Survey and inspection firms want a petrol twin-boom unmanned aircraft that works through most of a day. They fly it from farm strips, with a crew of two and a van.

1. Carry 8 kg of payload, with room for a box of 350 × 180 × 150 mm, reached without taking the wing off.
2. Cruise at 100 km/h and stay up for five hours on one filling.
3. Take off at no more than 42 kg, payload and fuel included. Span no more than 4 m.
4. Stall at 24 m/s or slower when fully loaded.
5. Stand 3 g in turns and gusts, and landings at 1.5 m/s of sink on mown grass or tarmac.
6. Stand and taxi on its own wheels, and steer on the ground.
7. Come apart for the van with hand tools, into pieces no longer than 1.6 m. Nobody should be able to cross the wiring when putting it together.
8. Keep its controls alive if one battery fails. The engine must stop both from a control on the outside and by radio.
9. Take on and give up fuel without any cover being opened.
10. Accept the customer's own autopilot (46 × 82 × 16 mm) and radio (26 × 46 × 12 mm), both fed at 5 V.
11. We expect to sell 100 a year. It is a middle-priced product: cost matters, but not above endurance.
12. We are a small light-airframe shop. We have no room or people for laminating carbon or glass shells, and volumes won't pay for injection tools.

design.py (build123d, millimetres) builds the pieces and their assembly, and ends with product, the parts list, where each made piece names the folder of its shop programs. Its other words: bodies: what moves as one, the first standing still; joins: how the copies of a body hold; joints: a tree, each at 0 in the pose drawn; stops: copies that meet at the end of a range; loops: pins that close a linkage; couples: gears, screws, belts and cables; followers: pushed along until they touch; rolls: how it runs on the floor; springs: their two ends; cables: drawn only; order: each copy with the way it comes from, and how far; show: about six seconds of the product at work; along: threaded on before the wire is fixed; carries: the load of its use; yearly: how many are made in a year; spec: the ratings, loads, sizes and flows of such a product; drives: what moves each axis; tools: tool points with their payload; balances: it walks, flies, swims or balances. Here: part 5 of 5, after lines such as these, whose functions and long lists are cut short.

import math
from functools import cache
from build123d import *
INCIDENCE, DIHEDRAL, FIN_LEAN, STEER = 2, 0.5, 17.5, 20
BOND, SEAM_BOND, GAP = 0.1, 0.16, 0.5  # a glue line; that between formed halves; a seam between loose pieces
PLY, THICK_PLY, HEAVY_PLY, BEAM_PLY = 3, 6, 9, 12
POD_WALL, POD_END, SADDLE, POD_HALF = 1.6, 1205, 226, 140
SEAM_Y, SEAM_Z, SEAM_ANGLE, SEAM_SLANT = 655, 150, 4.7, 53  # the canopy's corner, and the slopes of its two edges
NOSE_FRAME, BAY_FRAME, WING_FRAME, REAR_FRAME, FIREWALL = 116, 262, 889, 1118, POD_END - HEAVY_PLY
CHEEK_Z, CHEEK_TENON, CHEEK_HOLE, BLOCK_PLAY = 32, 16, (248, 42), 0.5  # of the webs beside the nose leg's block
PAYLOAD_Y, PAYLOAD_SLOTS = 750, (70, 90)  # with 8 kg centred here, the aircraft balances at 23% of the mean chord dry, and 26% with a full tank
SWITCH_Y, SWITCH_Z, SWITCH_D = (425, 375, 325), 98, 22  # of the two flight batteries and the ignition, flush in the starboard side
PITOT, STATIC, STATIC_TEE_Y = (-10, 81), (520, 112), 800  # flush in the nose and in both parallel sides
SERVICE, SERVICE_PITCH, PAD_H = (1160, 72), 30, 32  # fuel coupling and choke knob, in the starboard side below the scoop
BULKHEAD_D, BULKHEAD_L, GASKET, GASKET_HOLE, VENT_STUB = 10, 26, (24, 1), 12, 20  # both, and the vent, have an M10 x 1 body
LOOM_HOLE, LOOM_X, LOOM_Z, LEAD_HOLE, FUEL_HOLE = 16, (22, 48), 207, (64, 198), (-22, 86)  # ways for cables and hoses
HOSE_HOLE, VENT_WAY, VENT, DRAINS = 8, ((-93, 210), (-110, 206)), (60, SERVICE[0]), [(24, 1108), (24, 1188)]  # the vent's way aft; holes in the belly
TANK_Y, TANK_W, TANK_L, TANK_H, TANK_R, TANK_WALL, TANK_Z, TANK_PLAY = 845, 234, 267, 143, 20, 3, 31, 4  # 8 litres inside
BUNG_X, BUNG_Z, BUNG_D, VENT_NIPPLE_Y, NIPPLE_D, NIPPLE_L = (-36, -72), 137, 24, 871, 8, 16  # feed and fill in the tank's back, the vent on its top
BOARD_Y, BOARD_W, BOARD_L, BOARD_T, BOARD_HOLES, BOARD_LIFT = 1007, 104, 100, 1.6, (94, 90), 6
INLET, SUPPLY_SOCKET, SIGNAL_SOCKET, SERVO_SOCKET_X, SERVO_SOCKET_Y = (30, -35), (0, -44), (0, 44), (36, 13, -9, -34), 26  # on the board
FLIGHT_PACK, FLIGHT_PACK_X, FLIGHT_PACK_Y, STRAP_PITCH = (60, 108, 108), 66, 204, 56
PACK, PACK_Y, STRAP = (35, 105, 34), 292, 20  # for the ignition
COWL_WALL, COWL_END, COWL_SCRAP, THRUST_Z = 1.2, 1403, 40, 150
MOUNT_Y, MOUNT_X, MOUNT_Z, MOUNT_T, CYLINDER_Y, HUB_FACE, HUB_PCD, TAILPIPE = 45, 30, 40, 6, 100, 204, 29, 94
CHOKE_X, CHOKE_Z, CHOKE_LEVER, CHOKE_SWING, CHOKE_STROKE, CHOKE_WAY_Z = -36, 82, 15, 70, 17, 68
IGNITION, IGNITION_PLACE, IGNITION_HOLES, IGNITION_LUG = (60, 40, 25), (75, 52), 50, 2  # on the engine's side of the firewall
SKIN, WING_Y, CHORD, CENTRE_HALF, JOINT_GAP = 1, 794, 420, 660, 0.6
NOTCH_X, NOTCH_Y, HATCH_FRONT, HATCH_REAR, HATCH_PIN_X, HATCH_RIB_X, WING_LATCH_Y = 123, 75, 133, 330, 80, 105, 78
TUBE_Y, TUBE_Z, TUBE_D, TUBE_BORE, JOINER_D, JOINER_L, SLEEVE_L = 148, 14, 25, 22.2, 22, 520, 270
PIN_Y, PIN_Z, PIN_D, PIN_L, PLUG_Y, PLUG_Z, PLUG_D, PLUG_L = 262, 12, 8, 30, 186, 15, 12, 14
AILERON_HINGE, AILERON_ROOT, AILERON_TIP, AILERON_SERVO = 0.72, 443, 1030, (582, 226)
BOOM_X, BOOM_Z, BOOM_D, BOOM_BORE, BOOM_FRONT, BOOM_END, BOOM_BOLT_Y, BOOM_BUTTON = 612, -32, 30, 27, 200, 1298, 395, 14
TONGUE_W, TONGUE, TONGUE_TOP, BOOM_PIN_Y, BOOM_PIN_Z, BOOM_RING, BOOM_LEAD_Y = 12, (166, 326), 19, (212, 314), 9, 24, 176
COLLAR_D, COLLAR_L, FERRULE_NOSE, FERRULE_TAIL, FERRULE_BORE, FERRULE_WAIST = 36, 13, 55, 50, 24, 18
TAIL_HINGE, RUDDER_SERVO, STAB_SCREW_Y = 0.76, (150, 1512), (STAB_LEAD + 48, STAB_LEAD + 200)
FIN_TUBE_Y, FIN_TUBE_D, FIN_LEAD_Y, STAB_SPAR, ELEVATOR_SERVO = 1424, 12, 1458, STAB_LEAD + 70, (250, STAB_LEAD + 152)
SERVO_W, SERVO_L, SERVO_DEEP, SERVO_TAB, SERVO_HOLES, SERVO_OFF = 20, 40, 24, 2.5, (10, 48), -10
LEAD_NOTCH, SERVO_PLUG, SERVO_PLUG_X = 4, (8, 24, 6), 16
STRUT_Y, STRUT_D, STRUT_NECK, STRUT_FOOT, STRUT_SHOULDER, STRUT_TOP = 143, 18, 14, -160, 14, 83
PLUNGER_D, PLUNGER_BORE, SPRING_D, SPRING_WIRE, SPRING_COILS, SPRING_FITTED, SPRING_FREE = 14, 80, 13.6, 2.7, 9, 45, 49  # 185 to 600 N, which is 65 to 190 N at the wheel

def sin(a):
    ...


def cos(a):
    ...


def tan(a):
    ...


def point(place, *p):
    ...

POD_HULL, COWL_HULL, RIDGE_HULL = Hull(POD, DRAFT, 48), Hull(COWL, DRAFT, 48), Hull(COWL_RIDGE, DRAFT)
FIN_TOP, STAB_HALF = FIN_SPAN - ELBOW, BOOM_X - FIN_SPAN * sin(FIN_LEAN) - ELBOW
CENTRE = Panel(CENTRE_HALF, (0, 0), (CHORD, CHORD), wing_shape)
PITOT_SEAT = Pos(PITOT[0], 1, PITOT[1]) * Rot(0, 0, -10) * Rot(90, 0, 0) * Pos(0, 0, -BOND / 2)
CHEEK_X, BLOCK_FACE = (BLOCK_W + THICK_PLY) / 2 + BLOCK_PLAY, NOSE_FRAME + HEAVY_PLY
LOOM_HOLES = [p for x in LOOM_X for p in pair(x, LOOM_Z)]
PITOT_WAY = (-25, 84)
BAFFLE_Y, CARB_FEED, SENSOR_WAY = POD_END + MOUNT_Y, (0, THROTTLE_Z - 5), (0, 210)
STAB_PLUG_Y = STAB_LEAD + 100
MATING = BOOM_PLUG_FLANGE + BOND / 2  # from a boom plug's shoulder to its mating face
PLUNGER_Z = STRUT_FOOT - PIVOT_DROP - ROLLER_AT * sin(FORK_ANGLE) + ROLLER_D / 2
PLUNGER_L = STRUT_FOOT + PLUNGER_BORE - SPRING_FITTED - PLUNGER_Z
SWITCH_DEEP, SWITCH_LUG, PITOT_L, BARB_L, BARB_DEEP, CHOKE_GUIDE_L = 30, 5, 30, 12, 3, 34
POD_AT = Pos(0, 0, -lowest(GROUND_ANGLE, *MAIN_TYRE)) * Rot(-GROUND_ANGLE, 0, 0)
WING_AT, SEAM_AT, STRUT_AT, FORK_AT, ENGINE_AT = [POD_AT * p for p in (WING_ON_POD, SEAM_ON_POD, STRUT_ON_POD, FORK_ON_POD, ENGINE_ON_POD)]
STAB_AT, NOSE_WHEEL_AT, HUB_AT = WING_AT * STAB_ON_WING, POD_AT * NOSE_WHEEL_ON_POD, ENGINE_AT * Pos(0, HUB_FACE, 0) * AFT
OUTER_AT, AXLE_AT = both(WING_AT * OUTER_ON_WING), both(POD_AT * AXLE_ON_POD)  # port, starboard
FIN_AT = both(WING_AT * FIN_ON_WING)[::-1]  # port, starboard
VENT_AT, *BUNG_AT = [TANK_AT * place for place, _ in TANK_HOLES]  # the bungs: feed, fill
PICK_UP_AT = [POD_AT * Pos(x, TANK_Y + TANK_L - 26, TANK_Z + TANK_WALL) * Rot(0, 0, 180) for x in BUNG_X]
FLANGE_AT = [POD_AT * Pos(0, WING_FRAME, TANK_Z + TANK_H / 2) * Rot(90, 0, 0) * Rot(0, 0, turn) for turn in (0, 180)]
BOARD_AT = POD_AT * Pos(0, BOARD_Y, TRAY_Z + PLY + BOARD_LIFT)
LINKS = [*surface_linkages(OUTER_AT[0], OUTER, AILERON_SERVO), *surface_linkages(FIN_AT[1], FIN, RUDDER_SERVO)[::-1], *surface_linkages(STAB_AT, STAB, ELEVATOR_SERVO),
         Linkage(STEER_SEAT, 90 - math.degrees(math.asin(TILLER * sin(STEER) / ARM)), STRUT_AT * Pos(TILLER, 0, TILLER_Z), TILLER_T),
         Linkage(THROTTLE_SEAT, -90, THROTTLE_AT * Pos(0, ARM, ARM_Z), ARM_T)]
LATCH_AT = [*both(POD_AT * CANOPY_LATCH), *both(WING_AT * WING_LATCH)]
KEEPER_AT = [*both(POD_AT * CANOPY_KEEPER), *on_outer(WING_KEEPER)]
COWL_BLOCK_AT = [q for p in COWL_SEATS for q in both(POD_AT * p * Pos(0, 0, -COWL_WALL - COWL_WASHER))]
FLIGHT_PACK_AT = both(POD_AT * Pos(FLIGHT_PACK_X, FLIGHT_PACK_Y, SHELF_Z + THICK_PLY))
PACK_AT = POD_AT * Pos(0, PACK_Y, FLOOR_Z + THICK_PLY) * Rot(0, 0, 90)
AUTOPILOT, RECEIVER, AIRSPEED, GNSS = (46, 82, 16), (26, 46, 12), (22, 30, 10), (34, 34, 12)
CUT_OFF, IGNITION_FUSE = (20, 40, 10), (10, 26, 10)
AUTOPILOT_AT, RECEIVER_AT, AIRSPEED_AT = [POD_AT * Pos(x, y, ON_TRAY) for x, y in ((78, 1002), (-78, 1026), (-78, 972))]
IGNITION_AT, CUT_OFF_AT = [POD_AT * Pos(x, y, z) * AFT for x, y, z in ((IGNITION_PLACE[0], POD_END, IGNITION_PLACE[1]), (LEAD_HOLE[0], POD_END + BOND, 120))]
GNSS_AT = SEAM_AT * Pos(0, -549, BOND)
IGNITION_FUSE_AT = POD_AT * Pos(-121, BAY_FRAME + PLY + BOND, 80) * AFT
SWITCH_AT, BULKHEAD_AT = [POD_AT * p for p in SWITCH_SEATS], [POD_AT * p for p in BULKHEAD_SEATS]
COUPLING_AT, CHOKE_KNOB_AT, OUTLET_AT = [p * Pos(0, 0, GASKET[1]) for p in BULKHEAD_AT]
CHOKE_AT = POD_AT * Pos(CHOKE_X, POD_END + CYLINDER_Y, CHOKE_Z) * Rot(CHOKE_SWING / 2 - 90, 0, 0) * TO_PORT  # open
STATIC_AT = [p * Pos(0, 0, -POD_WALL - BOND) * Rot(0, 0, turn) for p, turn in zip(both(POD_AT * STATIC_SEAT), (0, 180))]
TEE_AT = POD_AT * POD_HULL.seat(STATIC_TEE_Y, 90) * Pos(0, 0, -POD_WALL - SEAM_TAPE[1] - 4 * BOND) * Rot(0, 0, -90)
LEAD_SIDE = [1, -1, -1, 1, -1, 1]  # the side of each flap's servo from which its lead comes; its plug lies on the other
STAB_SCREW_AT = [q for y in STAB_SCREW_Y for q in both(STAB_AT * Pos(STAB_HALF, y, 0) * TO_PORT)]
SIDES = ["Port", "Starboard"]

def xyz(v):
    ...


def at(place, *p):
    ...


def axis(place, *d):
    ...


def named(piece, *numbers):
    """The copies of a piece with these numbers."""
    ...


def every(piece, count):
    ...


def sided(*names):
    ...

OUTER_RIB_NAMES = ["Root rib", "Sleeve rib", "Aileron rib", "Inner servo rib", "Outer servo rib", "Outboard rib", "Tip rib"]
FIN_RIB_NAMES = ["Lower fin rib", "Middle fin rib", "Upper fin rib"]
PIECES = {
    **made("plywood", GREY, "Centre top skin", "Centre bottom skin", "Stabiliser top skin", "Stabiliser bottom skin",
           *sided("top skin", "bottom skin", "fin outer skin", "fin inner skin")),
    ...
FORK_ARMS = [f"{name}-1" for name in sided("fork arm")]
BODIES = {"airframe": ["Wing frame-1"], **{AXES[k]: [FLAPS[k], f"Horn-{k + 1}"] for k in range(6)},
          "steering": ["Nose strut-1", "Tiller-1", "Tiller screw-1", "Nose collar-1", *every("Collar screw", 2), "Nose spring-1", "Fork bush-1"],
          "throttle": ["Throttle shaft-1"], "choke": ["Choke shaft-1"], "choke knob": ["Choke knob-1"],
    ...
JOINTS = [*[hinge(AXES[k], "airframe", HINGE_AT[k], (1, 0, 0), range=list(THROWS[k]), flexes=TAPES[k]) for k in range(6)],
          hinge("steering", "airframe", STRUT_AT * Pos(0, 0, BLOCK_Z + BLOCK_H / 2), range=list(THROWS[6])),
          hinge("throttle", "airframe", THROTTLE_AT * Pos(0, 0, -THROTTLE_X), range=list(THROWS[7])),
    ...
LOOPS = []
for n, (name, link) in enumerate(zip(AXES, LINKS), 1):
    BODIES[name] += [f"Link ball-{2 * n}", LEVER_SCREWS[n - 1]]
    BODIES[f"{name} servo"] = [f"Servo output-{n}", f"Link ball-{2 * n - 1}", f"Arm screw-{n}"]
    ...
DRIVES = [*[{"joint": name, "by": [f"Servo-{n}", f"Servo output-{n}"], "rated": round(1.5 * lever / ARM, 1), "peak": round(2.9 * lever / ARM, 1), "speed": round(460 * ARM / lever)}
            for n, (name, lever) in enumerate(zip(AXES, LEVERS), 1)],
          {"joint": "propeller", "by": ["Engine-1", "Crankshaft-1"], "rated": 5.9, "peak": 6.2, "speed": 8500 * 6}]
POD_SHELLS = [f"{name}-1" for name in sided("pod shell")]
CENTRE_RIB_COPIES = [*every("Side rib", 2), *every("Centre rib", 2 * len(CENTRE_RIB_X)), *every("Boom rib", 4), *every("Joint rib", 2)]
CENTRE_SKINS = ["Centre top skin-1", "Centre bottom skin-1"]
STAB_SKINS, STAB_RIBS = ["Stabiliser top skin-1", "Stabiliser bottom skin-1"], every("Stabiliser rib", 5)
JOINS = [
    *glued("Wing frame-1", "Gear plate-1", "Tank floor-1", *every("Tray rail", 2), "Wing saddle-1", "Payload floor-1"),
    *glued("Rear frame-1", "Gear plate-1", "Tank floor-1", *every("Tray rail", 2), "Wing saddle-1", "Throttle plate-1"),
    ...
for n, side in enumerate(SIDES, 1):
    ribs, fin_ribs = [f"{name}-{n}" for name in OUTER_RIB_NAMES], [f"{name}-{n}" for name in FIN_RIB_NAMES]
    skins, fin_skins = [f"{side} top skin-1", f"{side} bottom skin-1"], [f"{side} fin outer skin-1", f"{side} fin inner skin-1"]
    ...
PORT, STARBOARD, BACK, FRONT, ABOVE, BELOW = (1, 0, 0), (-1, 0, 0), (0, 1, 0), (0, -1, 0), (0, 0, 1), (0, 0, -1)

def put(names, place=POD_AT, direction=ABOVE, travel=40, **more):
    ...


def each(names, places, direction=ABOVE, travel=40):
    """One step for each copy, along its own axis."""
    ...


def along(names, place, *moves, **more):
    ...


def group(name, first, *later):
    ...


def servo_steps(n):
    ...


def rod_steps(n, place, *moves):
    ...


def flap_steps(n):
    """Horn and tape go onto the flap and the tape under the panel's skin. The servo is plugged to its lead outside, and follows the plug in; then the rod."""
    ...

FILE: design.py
def latch_steps(n, keeper=False):
    k = 2 * n + 8 * keeper
    first = put(f"Latch keeper-{n}", KEEPER_AT[n - 1], ABOVE, 10) if keeper else along(f"Toggle latch-{n}", LATCH_AT[n - 1], (0, 0, 0.5), (0, 1.7, 0), (0, 0, 12))
    return [first, put(named("Latch screw", k - 1, k), (KEEPER_AT if keeper else LATCH_AT)[n - 1], ABOVE, 16)]


def wheel_group(name, kind, n, place):
    rings = lambda k: [f"{kind} bearing outer ring-{k}", f"{kind} bearing inner ring-{k}"]
    return group(name, f"{kind} hub-{n}", put(f"{kind} tyre-{n}", place, ABOVE, 45), put(rings(2 * n - 1), place, BELOW, 10), put(f"{kind} bearing spacer-{n}", place, ABOVE, 35),
                 put(rings(2 * n), place, ABOVE, 10))


def main_wheel_steps(n):
    place = AXLE_AT[n - 1]
    return [wheel_group(f"main wheel {n}", "Main", n, place), put(f"Main axle spacer-{2 * n - 1}", place), put(f"@main wheel {n}", place, ABOVE, 60),
            put(f"Main axle spacer-{2 * n}", place), put(f"Main axle washer-{n}", place), put(f"Main axle-{n}", place, ABOVE, 70), put(f"Main axle nut-{n}", place, BELOW, 15)]


def outer_panel(n, side):
    place, out = OUTER_AT[n - 1], (3 - 2 * n, 0, 0)
    ribs = [f"{name}-{n}" for name in OUTER_RIB_NAMES]
    return [group(f"{side} top skin", f"{side} top skin-1", put(f"Latch pad-{6 + n}", KEEPER_AT[1 + n], BELOW), *latch_steps(2 + n, True)),
            group(f"{side} wing", f"Outer spar-{n}", put(ribs, place, ABOVE, 60), put(f"Outer rear spar-{n}", place, BELOW, 50), put(f"Sleeve web-{n}", place, ABOVE, 60),
                  put(f"Outer spar cap-{n}", place),
                  put(f"Outer spar cap-{n + 2}", place, BELOW), put(f"Servo plate-{n}", LINKS[n - 1].seat), put(f"Joiner sleeve-{n}", WING_AT, (-out[0], 0, 0), SLEEVE_L + 10),
                  put(f"Wing joiner-{n}", WING_AT, (-out[0], 0, 0), 280), put(f"Incidence pin-{n}", WING_AT, (-out[0], 0, 0)),
                  along(f"Lead plug-{n}", WING_AT, (15 * out[0], 0, 0), (0, 0, 60)), put(f"{side} bottom skin-1", place, BELOW, 60), put(f"{side} wing tip-1", place, ABOVE, 30),
                  *[put(f"{side} {part} nose strip-1", place) for part in ("inner", "outer")], put(f"@{side} top skin", place, ABOVE, 60), *flap_steps(n)),
            put(f"@{side} wing", WING_AT, out, 280), *latch_steps(2 + n)]


def fin(n, side):
    place, rise = FIN_AT[n - 1], (2 * n - 3, 0, 0)
    return [group(f"{side} fin", f"Fin root-{n}", put(f"Boom ferrule-{n}", WING_AT, FRONT, 90), put(f"Boom plug-{n}", WING_AT, FRONT, 20),
                  put(f"Connector dowel-{4 + n}", WING_AT, BELOW, 10), put(f"Fin tube-{n}", place, rise, 60),
                  *[put(f"{name}-{n}", place, rise, 280) for name in FIN_RIB_NAMES], put(f"Servo plate-{2 + n}", LINKS[1 + n].seat), put(f"{side} fin elbow-1", place, rise, 30),
                  put(f"Fin rear spar-{n}", place, BELOW), put(f"Lead plug-{2 + n}", STAB_AT, rise, 20), put(f"{side} fin outer skin-1", place),
                  put(f"Fin nose strip-{n}", place, BELOW), put(f"{side} fin inner skin-1", place, BELOW), *flap_steps(2 + n))]


HATCH_EDGE = WING_AT * Pos(0, HATCH_REAR, CENTRE.z(0, HATCH_REAR, 1))
SLANT = (0, cos(SEAM_SLANT), sin(SEAM_SLANT))
BULKHEAD_STEPS = [*each(["Service pad-1", "Vent pad-1"], BULKHEAD_AT[1:], BELOW, 10), *each(every("Bulkhead gasket", 3), BULKHEAD_AT, ABOVE, 10),
                  *each(["Fuel coupling-1", ["Choke guide-1", "Choke knob-1"], "Fuel vent-1"], BULKHEAD_AT), *each(every("Bulkhead nut", 3), BULKHEAD_AT, BELOW, 30)]
ORDER = [
    # the pod's skeleton, with what must be in before it is closed
    {"put": ["Wing frame-1"]}, put(every("Barrel nut", 2), POD_AT, FRONT, 15), group("gear plate", "Gear plate-1", put(every("Bow tee nut", 4), POD_AT, ABOVE, 10)),
    put("@gear plate", POD_AT, BACK), put(["Tank floor-1", *every("Tray rail", 2)], POD_AT, BACK), put("Rear frame-1", POD_AT, BACK),
    put("Throttle plate-1", POD_AT, BACK), put("Firewall-1", POD_AT, BACK), put("Payload floor-1", POD_AT, FRONT), put("Bay frame-1", POD_AT, FRONT),
    put("Nose shelf-1", POD_AT, FRONT), put(every("Nose cheek", 2), POD_AT, FRONT), put("Nose frame-1", POD_AT, FRONT), put("Keel strip-1", POD_AT, BELOW), put(every("Cowl block", 4), POD_AT, BACK),
    put([*every("Block tee nut", 4), *every("Stay tee nut", 6)], POD_AT, FRONT, 10), put(every("Grommet", 7), POD_AT, BACK, 15), put(every("Tank pad", 2)), put("Ignition fuse-1", POD_AT, BACK),
    group("tray", "Tray-1", put(every("Board spacer", 4)), put("Power board-1"), put(every("Board screw", 4)), put(every("Board nut", 4), POD_AT, BELOW),
          put(["Autopilot-1", "Receiver-1", "Airspeed sensor-1"])),
    # shells and saddle; all that follows can be taken out again
    *[group(f"{side} shell", POD_SHELLS[n - 1], put(f"Latch pad-{n}", LATCH_AT[n - 1], BELOW), put(f"Static port-{n}", STATIC_AT[n - 1], BELOW, 10), *BULKHEAD_STEPS * (n == 2))
      for n, side in enumerate(SIDES, 1)],
    put("Sill-1", SEAM_AT), put("@Port shell", POD_AT, PORT, 160), put("@Starboard shell", POD_AT, STARBOARD, 160), put("Hump tape-1", POD_AT, BELOW, 20), put("Static tee-1", POD_AT, BELOW, 20),
    group("saddle", "Wing saddle-1", put(every("Wing tee nut", 2), POD_AT, BELOW)), put("@saddle", POD_AT, ABOVE, 100),
    put("Pitot probe-1", POD_AT * PITOT_SEAT, ABOVE, 50),
    # engine
    *servo_steps(8), put(["Ignition box-1", "Ignition cut-off-1"], POD_AT, BACK), put(every("Ignition screw", 2), POD_AT, BACK, 15), put(every("Stay washer", 6), POD_AT, BACK, 10),
    group("baffle", "Baffle-1", put(every("Baffle grommet", 3), POD_AT, BACK, 10), {"put": ["Baffle seal-1"], "in_place": "wound"}),
    group("engine", ["Engine-1", "Crankshaft-1", "Throttle shaft-1", "Choke shaft-1"], put(every("Engine screw", 4), POD_AT, BACK, 75), put("@baffle", POD_AT, FRONT, 80),
          put(every("Engine standoff", 4), POD_AT, FRONT, 70), put(every("Engine washer", 4), POD_AT, FRONT, 25)),
    put("@engine", POD_AT, BACK, 60), put(named("Engine washer", 5, 6, 7, 8), POD_AT, FRONT, 12), put(every("Engine nut", 4), POD_AT, FRONT, 12),
    put(every("Baffle stay", 2), POD_AT, ABOVE, 60), put("Baffle stay-3", POD_AT, (1, 0, 1), 60), put("Baffle stay-4", POD_AT, (-1, 0, 1), 60), put(named("Baffle stay", 5, 6), POD_AT, BELOW),
    put(every("Stay screw", 6), POD_AT, BACK, 60), *rod_steps(8, POD_AT, (-1.5, 0, 0), (0, 200, 0)),
    put([f"{name}-1" for name in sided("silencer")], POD_AT, BELOW), put(every("Silencer washer", 4), POD_AT, BELOW, 10), put(every("Silencer screw", 4), POD_AT, BELOW, 60),
    # main gear, tank and avionics
    put(every("Bow spacer", 4), POD_AT, BELOW), put(every("Bow pad", 4), POD_AT, BELOW),
    group("main gear", "Main bow-1", *main_wheel_steps(1), *main_wheel_steps(2)), put("@main gear", POD_AT, BELOW), put(every("Bow screw", 4), POD_AT, BELOW),
    group("tank", "Tank-1", *each(every("Tank flange", 2), FLANGE_AT, (1, 1, 0)), put(["Fuel fitting-1", "Fitting seal-1"], VENT_AT),
          *[step for n, place in enumerate(BUNG_AT, 1) for step in (along(f"Fuel pick-up-{n}", POD_AT, (0, 0, BUNG_Z - TANK_Z - TANK_WALL - 7), (0, 60, 0)),
                                                                    put([f"Tank bung-{n}", f"Bung seal-{n}"], place))]),
    along("@tank", POD_AT, (0, -490, 0), (0, 0, 300)), along(every("Tank screw", 4), POD_AT, (0, -300, 0), (0, 0, 300)),
    along("@tray", POD_AT, (0, 0, 7), (0, 38, 0), (0, 0, 150)), put(every("Tray screw", 4)),
    put("Satellite receiver-1", SEAM_AT), *each(every("Switch", 3), SWITCH_AT), *each(every("Switch nut", 3), SWITCH_AT, BELOW),
    # nose leg
    group("nose block", "Nose block-1", put("Strut bush-1", STRUT_AT, BELOW, 20), put("Strut bush-2", STRUT_AT, ABOVE, 20)), along("@nose block", POD_AT, (0, 3.5, 0), (0, 0, 150)),
    along(every("Block screw", 4), POD_AT, (0, 170, 0), (0, 0, 300)), *servo_steps(7), wheel_group("nose wheel", "Nose", 1, NOSE_WHEEL_AT),
    group("roller", "Fork roller-1", put("Fork bush-2", STRUT_AT, PORT, 16), put("Fork sleeve-2", STRUT_AT, PORT, 16)),
    group("collar", "Nose collar-1", put("Fork bush-1", STRUT_AT, PORT, 16), put("Fork sleeve-1", STRUT_AT, PORT, 16)),
    group("nose leg", "Nose strut-1", put("@collar", STRUT_AT, BELOW), put("Collar screw-1", STRUT_AT, PORT, 8), put("Collar screw-2", STRUT_AT, STARBOARD, 8),
          put("Nose spring-1", STRUT_AT, BELOW, 100), put("Plunger-1", STRUT_AT, BELOW, 100), put(FORK_ARMS[1], STRUT_AT, STARBOARD),
          put("@roller", STRUT_AT, PORT), put("Nose axle spacer-1", STRUT_AT, PORT), put("@nose wheel", STRUT_AT, PORT, 60), put("Nose axle spacer-2", STRUT_AT, PORT),
          put(FORK_ARMS[0], STRUT_AT, PORT), put([*every("Fork screw", 2), "Nose axle-1"], STRUT_AT, PORT, 55), put([*every("Fork nut", 2), "Nose axle nut-1"], STRUT_AT, STARBOARD, 15)),
    put("@nose leg", STRUT_AT, BELOW, 110), along("Tiller-1", POD_AT, (0, 0, 12), (0, 30, 0), (0, 0, 200)), put("Tiller screw-1", STRUT_AT, BACK, 18), *rod_steps(7, POD_AT, (20, 0, 0), (0, 0, 200)),
    put([*every("Flight battery", 2), "Battery-1"], POD_AT, ABOVE, 150), {"put": [*every("Flight battery strap", 4), "Battery strap-1"], "in_place": "tied"},
    # cowling and propeller
    *each(every("Cowl washer", 4), COWL_BLOCK_AT, ABOVE, 10),
    group("cowling", "Port cowl-1", put("Starboard cowl-1", POD_AT, STARBOARD), put("Cowl keel tape-1"), put("Cowl ridge tape-1", POD_AT, BELOW)),
    put("@cowling", POD_AT, BACK, 240), *each(every("Cowl screw", 4), COWL_BLOCK_AT, ABOVE, 15),
    put("Propeller-1", HUB_AT), put("Propeller washer-1", HUB_AT), put(every("Propeller screw", 4), HUB_AT, ABOVE, 45),

    # centre wing; its leads are laid before the top skin closes it
    *[group(f"fairing {n}", f"Boom fairing-{n}", put(f"Boom insert-{n}", WING_AT), put(f"Boom plug-{2 + n}", WING_AT, BACK, 310)) for n in (1, 2)],
    group("side ribs", "Front bolt plate-1", put("Side rib-1", POD_AT, PORT), put("Side rib-2", POD_AT, STARBOARD), put(every("Wing spacer", 2), POD_AT, BELOW)),
    group("centre top skin", CENTRE_SKINS[0], *each(named("Latch pad", 3, 4), LATCH_AT[2:], BELOW)),
    group("hatch", "Hatch-1", put(every("Hatch rib", 2), WING_AT, BELOW)),
    group("centre wing", "Centre spar-1", put("@side ribs", WING_AT, ABOVE, 60), put(CENTRE_RIB_COPIES[2:], WING_AT, ABOVE, 60),
          put(["Centre rear spar-1", "Notch web-1"], WING_AT, BELOW, 60), put("Centre spar cap-1", WING_AT),
          put("Centre spar cap-2", WING_AT, BELOW), put("Bolt plate-1", POD_AT, BELOW), put(every("Wing washer", 4)),
          put("Cross tube-1", WING_AT, PORT, 2 * CENTRE_HALF + 10),
          *[along(f"Lead socket-{n}", WING_AT, (8 * (2 * n - 3), 0, 0), (0, 0, 60)) for n in (1, 2)], put(CENTRE_SKINS[1], WING_AT, BELOW, 60),
          *[put(f"@fairing {n}", WING_AT, BELOW) for n in (1, 2)], *[along(named("Boom pin", n, n + 2), WING_AT, ((2 * n - 3) * PIN_L, 0, 0), (0, 0, 60)) for n in (1, 2)],
          put(every("Centre nose strip", 2), WING_AT), put("@centre top skin", WING_AT, ABOVE, 60),
          along("@hatch", WING_AT, (0, -6, 0.9), (0, 0, 40), turn={"at": at(HATCH_EDGE), "axis": axis(WING_AT, 1, 0, 0), "angle": -8}),
          # the latches are bonded with their pins in the spar, which lines them up; with the pins drawn back, the hatch then comes off as it went on
          *[along([f"Hatch latch-{n}", f"Hatch pin-{n}"], WING_AT, (0, 10, -0.8), (0, 0, -2.1), (0, 45, -3), (0, 0, -60)) for n in (1, 2)]),
    put("@centre wing", POD_AT, ABOVE, 120), put([*every("Front wing screw", 2), *every("Wing screw", 2)], POD_AT, ABOVE, 90),
    # booms and tail
    *[step for n in (1, 2) for step in (group(f"boom {n}", f"Boom-{n}", put(f"Boom socket-{n}", WING_AT, BACK, 80), put(f"Boom socket-{2 + n}", WING_AT, FRONT, 20),
                                              put(named("Connector dowel", n, n + 2), WING_AT, BELOW, 10)),
                                        put(f"@boom {n}", WING_AT, BACK, 310), put(f"Boom screw-{n}", WING_AT, BELOW, 45))],
    *fin(1, "Port"), *fin(2, "Starboard"),
    *[group(f"end rib {n}", f"Stabiliser end rib-{n}", put(named("Stabiliser tee nut", n, n + 2), STAB_AT, (2 * n - 3, 0, 0)),
            put(f"Lead socket-{2 + n}", STAB_AT, (2 * n - 3, 0, 0))) for n in (1, 2)],
    group("tail", "Stabiliser spar-1", put(STAB_RIBS, STAB_AT), put("Stabiliser rear spar-1", STAB_AT, BELOW), put("@end rib 1", STAB_AT, PORT), put("@end rib 2", STAB_AT, STARBOARD),
          *each(named("Servo plate", 5, 6), [link.seat for link in LINKS[4:6]]), put(STAB_SKINS[1], STAB_AT, BELOW),
          *each(every("Stabiliser nose strip", 2), [STAB_AT] * 2), put(STAB_SKINS[0], STAB_AT), *flap_steps(5), *flap_steps(6),
          put("@Port fin", STAB_AT, PORT), put("@Starboard fin", STAB_AT, STARBOARD), *each(every("Stabiliser screw", 4), STAB_SCREW_AT)),
    put("@tail", WING_AT, BACK, 80), put(named("Ferrule screw", 1, 3), WING_AT, PORT, 10), put(named("Ferrule screw", 2, 4), WING_AT, STARBOARD, 10),
    # outer wings and canopy
    *outer_panel(1, "Port"), *outer_panel(2, "Starboard"),
    group("canopy", "Canopy-1", put("Canopy hook-1", SEAM_AT, (0, 1, -1)), *each(named("Latch pad", 5, 6), KEEPER_AT, BELOW), *latch_steps(1, True), *latch_steps(2, True)),
    along("@canopy", POD_AT, tuple(30 * c for c in SLANT), (0, 0, 150)), *latch_steps(1), *latch_steps(2),
]


# ---- cables and hoses
def cable(d, finish, *corners):
    """A run through the corners, each rounded to a little over three diameters."""
    corners = [Vector(c) for c in corners]
    runs = [(b - a).normalized() for a, b in zip(corners, corners[1:])]
    marks = [(corners[0], runs[0])]
    for corner, before, after in zip(corners[1:], runs, runs[1:]):
        cut = max(3.2 * d * tan(before.get_angle(after) / 2), 2)
        marks += [(corner - before * cut, before), (corner + after * cut, after)]
    return {"d": d, "finish": finish, "through": [["airframe", xyz(p), xyz(run)] for p, run in [*marks, (corners[-1], runs[-1])]]}


def on(place, *points):
    return [point(place, *p) for p in points]


def by_wall(side, z, gap, *stations):
    """Along the pod's side at height z."""
    return on(POD_AT, *[(side * (POD_HULL.half(y, z) - gap), y, z) for y in stations])


def through_frame(k, x=0, z=0):
    """Through the wing frame's grommet k, off its middle by x and z."""
    return on(POD_AT, *[(LOOM_HOLES[k][0] + x, y, LOOM_Z + z) for y in (WING_FRAME - 24, WING_FRAME + 26)])


def down_to(x, y, high):
    """Into a socket of the power board."""
    return on(BOARD_AT, (x, y, high), (x, y, BOARD_T))


def servo_end(n, straight=10):
    return on(LINKS[n - 1].seat, (0, SERVO_OFF - SERVO_L / 2 - straight, -19), (0, SERVO_OFF - SERVO_L / 2, -19))


def servo_lead(*corners):
    return cable(2.5, "black rubber", *corners)


def to_servo(n, *corners):
    """A lead that goes once round a flap's servo, which is the slack to draw its plug out of the opening, and the servo's own lead."""
    seat, x, z = LINKS[n - 1].seat, LEAD_SIDE[n - 1] * SERVO_PLUG_X, -THICK_PLY - SERVO_PLUG[2] / 2
    last = point(seat.inverse(), corners[-1])
    return [servo_lead(*corners, *on(seat, (x, last.Y, last.Z), (x, 20, z), (-x, 20, z), (-x, SERVO_OFF + SERVO_PLUG[1] / 2, z))),
            servo_lead(*on(seat, (-x, SERVO_OFF - SERVO_PLUG[1] / 2, z), (-x, -39, z)), *servo_end(n, 9))]


def wing_leads(n, s):
    """Aileron, rudder and elevator of one side, from plug to plug; s is 1 to port and -1 to starboard."""
    wing = lambda *points: on(WING_AT, *[(s * x, y, z) for x, y, z in points])
    outer, stab = [lambda *points, place=place: on(place, *[(s * x, y, z) for x, y, z in points]) for place in (OUTER_AT[n - 1], STAB_AT)]
    fin = lambda *points: on(FIN_AT[n - 1], *[(-s * x, y, z) for x, y, z in points])
    lanes, socket_x = [BOOM_LEAD_Y - 1.5, BOOM_LEAD_Y + 1.5, PLUG_Y], SERVO_SOCKET_X[0 if s > 0 else 3]
    rise = lambda k: [*down_to(socket_x + 3 * s * (k - 1), SERVO_SOCKET_Y, 50)[::-1], *wing((55 + 3 * k, lanes[k], PLUG_Z))]
    down = lambda k, z: wing((BOOM_X, lanes[k], PLUG_Z), (BOOM_X, lanes[k], BOOM_Z + z), (BOOM_X, BOOM_FRONT + MATING - PLUG_L, BOOM_Z + z))
    boom = lambda x: wing((BOOM_X + x, BOOM_FRONT + MATING + PLUG_L, BOOM_Z), (BOOM_X + x, BOOM_END - FERRULE_NOSE - MATING - PLUG_L, BOOM_Z))
    root = lambda y, x, z, lane: fin((0, BOOM_END - FERRULE_NOSE - MATING + PLUG_L, z), (0, y, z), (x, y, 10), (x, FIN_TUBE_Y + 14, 10), (x + 8, lane, 3))
    return [servo_lead(*rise(2), *wing((CENTRE_HALF - PLUG_L, PLUG_Y, PLUG_Z))),
            *to_servo(n, *wing((CENTRE_HALF + PLUG_L + BOND, PLUG_Y, PLUG_Z), (CENTRE_HALF + 40, PLUG_Y, PLUG_Z)), *outer((SLEEVE_L, 204, 14), (AILERON_SERVO[0] - 60, 183, 14))),
            servo_lead(*rise(0), *down(0, -3)), servo_lead(*rise(1), *down(1, 3)), servo_lead(*boom(5)), servo_lead(*boom(-5)),
            *to_servo(2 + n, *root(1407, 55, 3, FIN_LEAD_Y + 2.5), *fin((RUDDER_SERVO[0] - 50, FIN_LEAD_Y + 2.5, 3))),
            servo_lead(*root(1401, 65, -3, FIN_LEAD_Y - 2.5), *fin((300, FIN_LEAD_Y - 2.5, 3), (350, STAB_PLUG_Y, 4)), *stab(*[(STAB_HALF + PLUG_L + x, STAB_PLUG_Y, -2) for x in (7, 0)])),
            *to_servo(4 + n, *stab((STAB_HALF - PLUG_L, STAB_PLUG_Y, 0), (ELEVATOR_SERVO[0] + 60, STAB_PLUG_Y, 0)))]


def lug(k, side):
    """Away from a switch's front (1) or rear (-1) lug."""
    return on(SWITCH_AT[k], *[(side * SWITCH_LUG, 0, -SWITCH_DEEP - reach) for reach in (0, 16)])


def fuse_end(y, reach):
    return on(IGNITION_FUSE_AT, (0, y, IGNITION_FUSE[2]), (0, y, IGNITION_FUSE[2] + reach))


def pack_lead(k, side):
    """From a flight battery's plus (1) or minus (-1) pole; the port one's leads cross to the switches behind the bay frame."""
    x, end = 10 * side, FLIGHT_PACK[1] / 2
    return on(FLIGHT_PACK_AT[k], (x, end, 70), *([(x, end + 20, 70)] if k else [(x, end + 35 + 3 * side, 70), (x - 140, end + 35 + 3 * side, 82)]))


def aft_to(lane, k, x, z=0):
    """Along the starboard side in its lane, over the tank, and through a grommet of the wing frame."""
    return [*by_wall(-1, 70 + 6 * lane, 5, 510, 660 - 4 * lane), *by_wall(-1, 200 + 5 * lane, 22, 750 - 4 * lane),
            *on(POD_AT, (LOOM_HOLES[k][0] + x, 790 - 4 * lane, 200 + 5 * lane)), *through_frame(k, x, z)]


def inlet(k, side):
    """Into the plus (1) or minus (-1) pole of a flight battery's inlet."""
    return on(BOARD_AT, *[((1 - 2 * k) * INLET[0] - 3.6 * side, y, BOARD_T + 4.2) for y in (-BOARD_L / 2 - 22, INLET[1])])


def to_cut_off(x, z):
    """Through the rear frame and the firewall, off the grommet's middle by x and z."""
    hole_x, hole_z = LEAD_HOLE[0] + x, LEAD_HOLE[1] + z
    return [*on(POD_AT, *[(42 + 2 * x, REAR_FRAME + y, 202 + z) for y in (-12, 18)], (hole_x, FIREWALL - 16, hole_z), (hole_x, POD_END + 16 + z, hole_z), (hole_x, POD_END + 16 + z, 170)),
            *on(CUT_OFF_AT, *[(2 * x, -CUT_OFF[1] / 2 - y, CUT_OFF[2] / 2) for y in (10, 0)])]


def spark_lead(s, *start):
    """Through the baffle's duct, which passes its cap."""
    return cable(5, "steel", *start, *on(ENGINE_AT, (s * 92, 20, 0), (s * 92, 48, 0), (s * 111, 68, 0), (s * 111, CYLINDER_Y - 9, 0)))


def static_hose(n, s):
    """From a static port up the wall to the tee, which lies high, so that water runs out again; s is 1 to port and -1 to starboard."""
    return cable(4, "clear", *on(STATIC_AT[n], (BARB_L, 0, -BARB_DEEP)), *by_wall(s, STATIC[1], 4.7, 546), *by_wall(s, STATIC[1], 14, 570, 636), *by_wall(s, 180, 6, 690), *by_wall(s, 236, 12, 734),
                 *on(TEE_AT, (s * 36, 0, -BARB_DEEP - 3), (s * BARB_L, 0, -BARB_DEEP)))


def choke_cable():
    """The sheath, from the knob's guide to its stop on the carburettor, and the wire in it, from the knob to the lever."""
    bend = on(POD_AT, (CHOKE_X - 30, SERVICE[0] - SERVICE_PITCH / 2, CHOKE_WAY_Z + 1), (CHOKE_X, SERVICE[0] + SERVICE_PITCH / 2, CHOKE_WAY_Z))
    run = [point(CHOKE_KNOB_AT, 0, 0, -CHOKE_GUIDE_L), *bend, point(POD_AT, CHOKE_X, POD_END + CYLINDER_Y - 16, CHOKE_WAY_Z)]
    sheath = cable(4, "black rubber", *run)
    ends = [["choke knob", at(CHOKE_KNOB_AT, 0, 0, -13 - CHOKE_STROKE), axis(CHOKE_KNOB_AT, 0, 0, -1)], ["choke", at(CHOKE_AT, 0, CHOKE_LEVER, 0), axis(POD_AT, 0, 1, 0)]]
    return [sheath, {"d": 1, "finish": "steel", "through": [ends[0], *sheath["through"], ends[1]]}]


RED, DARK, GREY_LEAD, HOSE = "red rubber", "black rubber", "grey rubber", "yellow rubber"
# Servo rail: Flight battery-1 and -2 (7.4 V, 40 Ah and 30 A each: 8 hours at the 10 A of flight). They stay aboard and are charged in place. Each goes by its own switch
#   (Switch-1, -2) and leads of 2.5 mm2 to its own inlet, 25 A fuse and ideal diode on the power board, so that either flies the aircraft alone and neither can feed the other.
#   The rail feeds the eight servos (3 A stalled; driver and position sensor inside), each by its own 4 A fuse and a black three-core lead. These end at the board in four keyed,
#   latching plugs of different sizes (port wing, nose, engine, starboard wing), and have a plug at every joint of wing, boom and tail, and at each flap's servo.
# 5 V rail: the board's converter (2 A, which works down to 5.6 V), fed from both batteries by fuses and diodes of its own, by the front grey loom to the autopilot, with both batteries' voltages.
#   The autopilot's outputs come back in the rear grey loom; receiver, airspeed sensor and satellite receiver hang on it.
# Ignition rail: Battery-1 (7.4 V, 0.8 A, 6.5 hours), by a 2 A fuse and Switch-3 in its red lead, and by its black one, to the cut-off, then to the ignition box, its two spark leads
#   and its crank sensor; all of these lie on the engine's side of the firewall. Switch-3 outside and the cut-off, worked from the board's engine plug, each stop the engine. There are no brakes.
# The payload brings its own supply.
# Air: clear hoses go to the airspeed sensor from the pitot tube in the nose, and from the static ports in both sides, which a tee joins so that sideslip cancels.
# Petrol: pumped in and out at the coupling, whose line has its own pick-up at the back of the tank's floor, the lowest place when parked.
#   The vent leaves the tank's highest corner, rises, and runs aft above the tank before it falls to its stub under the belly, so that it can't siphon.
# Choke: its knob is in the starboard side, 260 ahead of the propeller.
CABLES = [
    *wing_leads(1, 1), *wing_leads(2, -1),
    servo_lead(*servo_end(7, 12)[::-1], *on(POD_AT, (CHEEK_X, *CHEEK_HOLE), (60, CHEEK_HOLE[0], 38), (90, BAY_FRAME + 14, 36)), *by_wall(1, 60, 5, 380, 700), *by_wall(1, 204, 14, 775),
               *on(POD_AT, (46, 820, 205)), *through_frame(2, -2), *on(BOARD_AT, (46, -46, 24), (SERVO_SOCKET_X[1], 0, 38)), *down_to(SERVO_SOCKET_X[1], SERVO_SOCKET_Y, 38)),
    servo_lead(*servo_end(8, 9)[::-1], *on(POD_AT, (26, REAR_FRAME + 14, 48), (26, REAR_FRAME + 14, 202), (26, REAR_FRAME - 20, 202)), *down_to(SERVO_SOCKET_X[2] - 1.5, SERVO_SOCKET_Y, 34)),
    servo_lead(*down_to(SERVO_SOCKET_X[2] + 1.5, SERVO_SOCKET_Y, 41)[::-1], *to_cut_off(0, 3)),
    *[lead for k in (0, 1) for lead in (
        cable(4, RED, *pack_lead(k, 1), point(POD_AT, -74, SWITCH_Y[k] - 45, 114), *lug(k, 1)[::-1]),
        cable(4, RED, *lug(k, -1), point(POD_AT, -100, SWITCH_Y[k] + 40, 90 - 7 * k), *aft_to(3 - k, k, -2.5), *inlet(k, 1)),
        cable(4, DARK, *pack_lead(k, -1), *by_wall(-1, 122 - 6 * k, 20, 330, 456), *aft_to(5 - k, k, 2.5), *inlet(k, -1)))],
    cable(3, RED, *on(PACK_AT, (-6, PACK[1] / 2, 26), (-6, PACK[1] / 2 + 30, 26)), *on(POD_AT, (-121, 298, 50)), *fuse_end(8, 23)[::-1]),
    cable(3, RED, *fuse_end(-8, 16), *on(POD_AT, (-97, 300, 90)), *lug(2, 1)[::-1]),
    *[cable(3, colour, *start, *aft_to(lane, 3, x, 2), *on(POD_AT, (-60 + x, 945, 214), (-60 + x, 1050 - 2 * x, 214), (42 + 2 * x, 1084 - 2 * x, 204)), *to_cut_off(x, -1.5))
      for colour, lane, x, start in ((RED, 1, -2, [*lug(2, -1), *on(POD_AT, (-92, 356, 78), (-112, 440, 76))]),
                                     (DARK, 0, 2, [*on(PACK_AT, (6, PACK[1] / 2, 26), (6, PACK[1] / 2 + 40, 26)), *by_wall(-1, 62, 6, 380)]))],
    cable(3, RED, *on(CUT_OFF_AT, (0, CUT_OFF[1] / 2, 5)), *on(IGNITION_AT, (LEAD_HOLE[0] - IGNITION_PLACE[0], -IGNITION[1] / 2, 5))),
    spark_lead(1, point(IGNITION_AT, 92 - IGNITION_PLACE[0], -IGNITION[1] / 2, 20)),
    spark_lead(-1, *on(IGNITION_AT, (-IGNITION[0] / 2, 12, 20), (-92 - IGNITION_PLACE[0], 12, 20))),
    servo_lead(point(IGNITION_AT, -24, -IGNITION[1] / 2, 21), *on(POD_AT, (IGNITION_PLACE[0] - 24, POD_END + 21, SENSOR_WAY[1]), (0, POD_END + 21, SENSOR_WAY[1])),
               *on(ENGINE_AT, (0, 80, SENSOR_WAY[1] - THRUST_Z), (0, 163, 50), (0, 163, 27))),
    *[cable(4, GREY_LEAD, *down_to(*socket, 27)[::-1], *on(BOARD_AT, (30, socket[1], 33)), *on(AUTOPILOT_AT, (-12, 30 * s, 40), (-12, 30 * s, AUTOPILOT[2])))
      for socket, s in ((SUPPLY_SOCKET, -1), (SIGNAL_SOCKET, 1))],
    servo_lead(*on(RECEIVER_AT, (4, RECEIVER[1] / 2, 6), (4, 38, 6)), *on(AUTOPILOT_AT, (-8, 62, 6), (-8, AUTOPILOT[1] / 2, 6))),
    servo_lead(*on(AIRSPEED_AT, (AIRSPEED[0] / 2, 8, 6), (20, 8, 6), (20, 97, 2)), *on(AUTOPILOT_AT, (4, 67, 2), (4, AUTOPILOT[1] / 2, 6))),
    servo_lead(*on(GNSS_AT, (0, GNSS[1] / 2, 5), (0, 30, 5), (103, 33, 4)), *by_wall(1, 124, 24, BAY_FRAME), *by_wall(1, 134, 16, 480), *by_wall(1, 146, 16, 660), *by_wall(1, 209, 24, 770),
               *on(POD_AT, (50, 824, 209)), *through_frame(2, 2), *on(AUTOPILOT_AT, (-10, -62, 10), (-10, -AUTOPILOT[1] / 2, 10))),
    cable(4, "clear", *on(POD_AT * PITOT_SEAT, (0, 0, -PITOT_L), (0, 0, -48)), *on(POD_AT, *[(PITOT_WAY[0], y, PITOT_WAY[1]) for y in (95, 285)]), *by_wall(-1, 52, 8, 420),
          *aft_to(-1, 3, 2.1, -2.3), *on(AIRSPEED_AT, (6, -32, 5), (6, -AIRSPEED[1] / 2, 5))),
    static_hose(0, 1), static_hose(1, -1),
    cable(4, "clear", *on(TEE_AT, (0, BARB_L, -BARB_DEEP), (0, 26, -BARB_DEEP)), *on(POD_AT, (-72, 828, 236), (-64, 842, 205)), *through_frame(3, -2.1, -2.3), *on(AIRSPEED_AT, (-6, -32, 5), (-6, -AIRSPEED[1] / 2, 5))),
    *choke_cable(),
    # petrol: from each pick-up to its bung; the feed to the carburettor; the fill line; the vent
    *[cable(5, HOSE, *on(bung, (0, 0, -NIPPLE_L), (0, 0, -70)), *on(pick_up, (10, 110, 36), (0, 80, 7), (0, 18, 7))) for bung, pick_up in zip(BUNG_AT, PICK_UP_AT)],
    cable(6, HOSE, *on(BUNG_AT[0], (0, 0, NIPPLE_L), (0, 0, NIPPLE_L + 18)), *on(POD_AT, *[(FUEL_HOLE[0], y, FUEL_HOLE[1]) for y in (FIREWALL - 26, POD_END + 11)],
                                                                                 *[(CARB_FEED[0], POD_END + y, CARB_FEED[1]) for y in (34, CYLINDER_Y - 23)])),
    cable(6, HOSE, *on(BUNG_AT[1], (0, 0, NIPPLE_L), (0, 0, SERVICE[0] + SERVICE_PITCH / 2 - TANK_Y - TANK_L)), *on(COUPLING_AT, (0, 0, -BULKHEAD_L - 42), (0, 0, -BULKHEAD_L))),
    cable(6, HOSE, point(VENT_AT, 0, 0, NIPPLE_L), *on(POD_AT, *[(VENT_WAY[0][0], y, VENT_WAY[0][1]) for y in (VENT_NIPPLE_Y, WING_FRAME + 30)],
                                                       *[(VENT_WAY[1][0], y, VENT_WAY[1][1]) for y in (WING_FRAME + 70, VENT[1])], (VENT_WAY[1][0], VENT[1], 100)),
          *on(OUTLET_AT, (0, 0, -BULKHEAD_L - 16), (0, 0, -BULKHEAD_L))),
]

product = {
    "name": "Skyeye twin-boom UAV",
    "yearly": 100,
    "pieces": PIECES,
    "bodies": BODIES,
    "joins": JOINS,
    "joints": JOINTS,
    "loops": LOOPS,
    "drives": DRIVES,
    "stops": [{"joint": "nose fork", "at": 0, "between": [FORK_ARMS[0], "Nose collar-1"]}],
    "couples": [{"follows": "choke", "drive": "choke knob", "ratio": CHOKE_SWING / CHOKE_STROKE, "cable": True}],
    "followers": [{"joint": "plunger", "between": ["Plunger-1", "Fork roller-1"], "toward": -1}],
    "springs": [{"copy": "Nose spring-1", "from": ["steering", at(STRUT_AT, 0, 0, STRUT_FOOT + PLUNGER_BORE)], "to": ["plunger", at(STRUT_AT, 0, 0, PLUNGER_Z + PLUNGER_L)]}],
    "rolls": {"along": [0, -1, 0], "wheels": [["nose wheel", "Nose tyre-1"], ["port wheel", "Main tyre-1"], ["starboard wheel", "Main tyre-2"]]},
    "cables": CABLES,
    "order": ORDER,
    "tools": [{"on": "Payload floor-1", "at": at(POD_AT, 0, PAYLOAD_Y, 120), "payload_kg": 8}],
    "carries": [{"on": ["Payload floor-1"], "newtons": 80}],
    # It flies. Parked and empty, its weight lies 39 ahead of the main axle, so it is loaded and serviced with a stand under the tail; the payload's place on its floor trims it for flight
    "balances": True,
    "show": [{"move": {"steering": STEER, "port aileron": 20, "starboard aileron": -15, "port rudder": 25, "starboard rudder": -25, "throttle": -37,
                       "choke knob": CHOKE_STROKE}, "seconds": 1},
             {"move": {"port aileron": -15, "starboard aileron": 20, "port rudder": -25, "starboard rudder": 25, "port elevator": -20, "starboard elevator": -20, "propeller": 720}, "seconds": 1.5},
             {"move": {"port aileron": 0, "starboard aileron": 0, "port rudder": 0, "starboard rudder": 0, "port elevator": 0, "starboard elevator": 0, "throttle": 37,
                       "choke knob": 0, "propeller": 2160}, "seconds": 1},
             {"move": {"roll": 1200, "propeller": 7200, "port elevator": 20, "starboard elevator": 20}, "seconds": 2.5, "steady": True}],
    "spec": {"grams": 21000, "size": [3600, 2450, None], "volts": 7.4,
             "flows": [{"of": "petrol", "bar": 0.1, "in": at(VENT_AT, 0, 0, NIPPLE_L - 2), "out": at(BUNG_AT[0], 0, 0, NIPPLE_L - 2), "bore": 2.4}]},
}
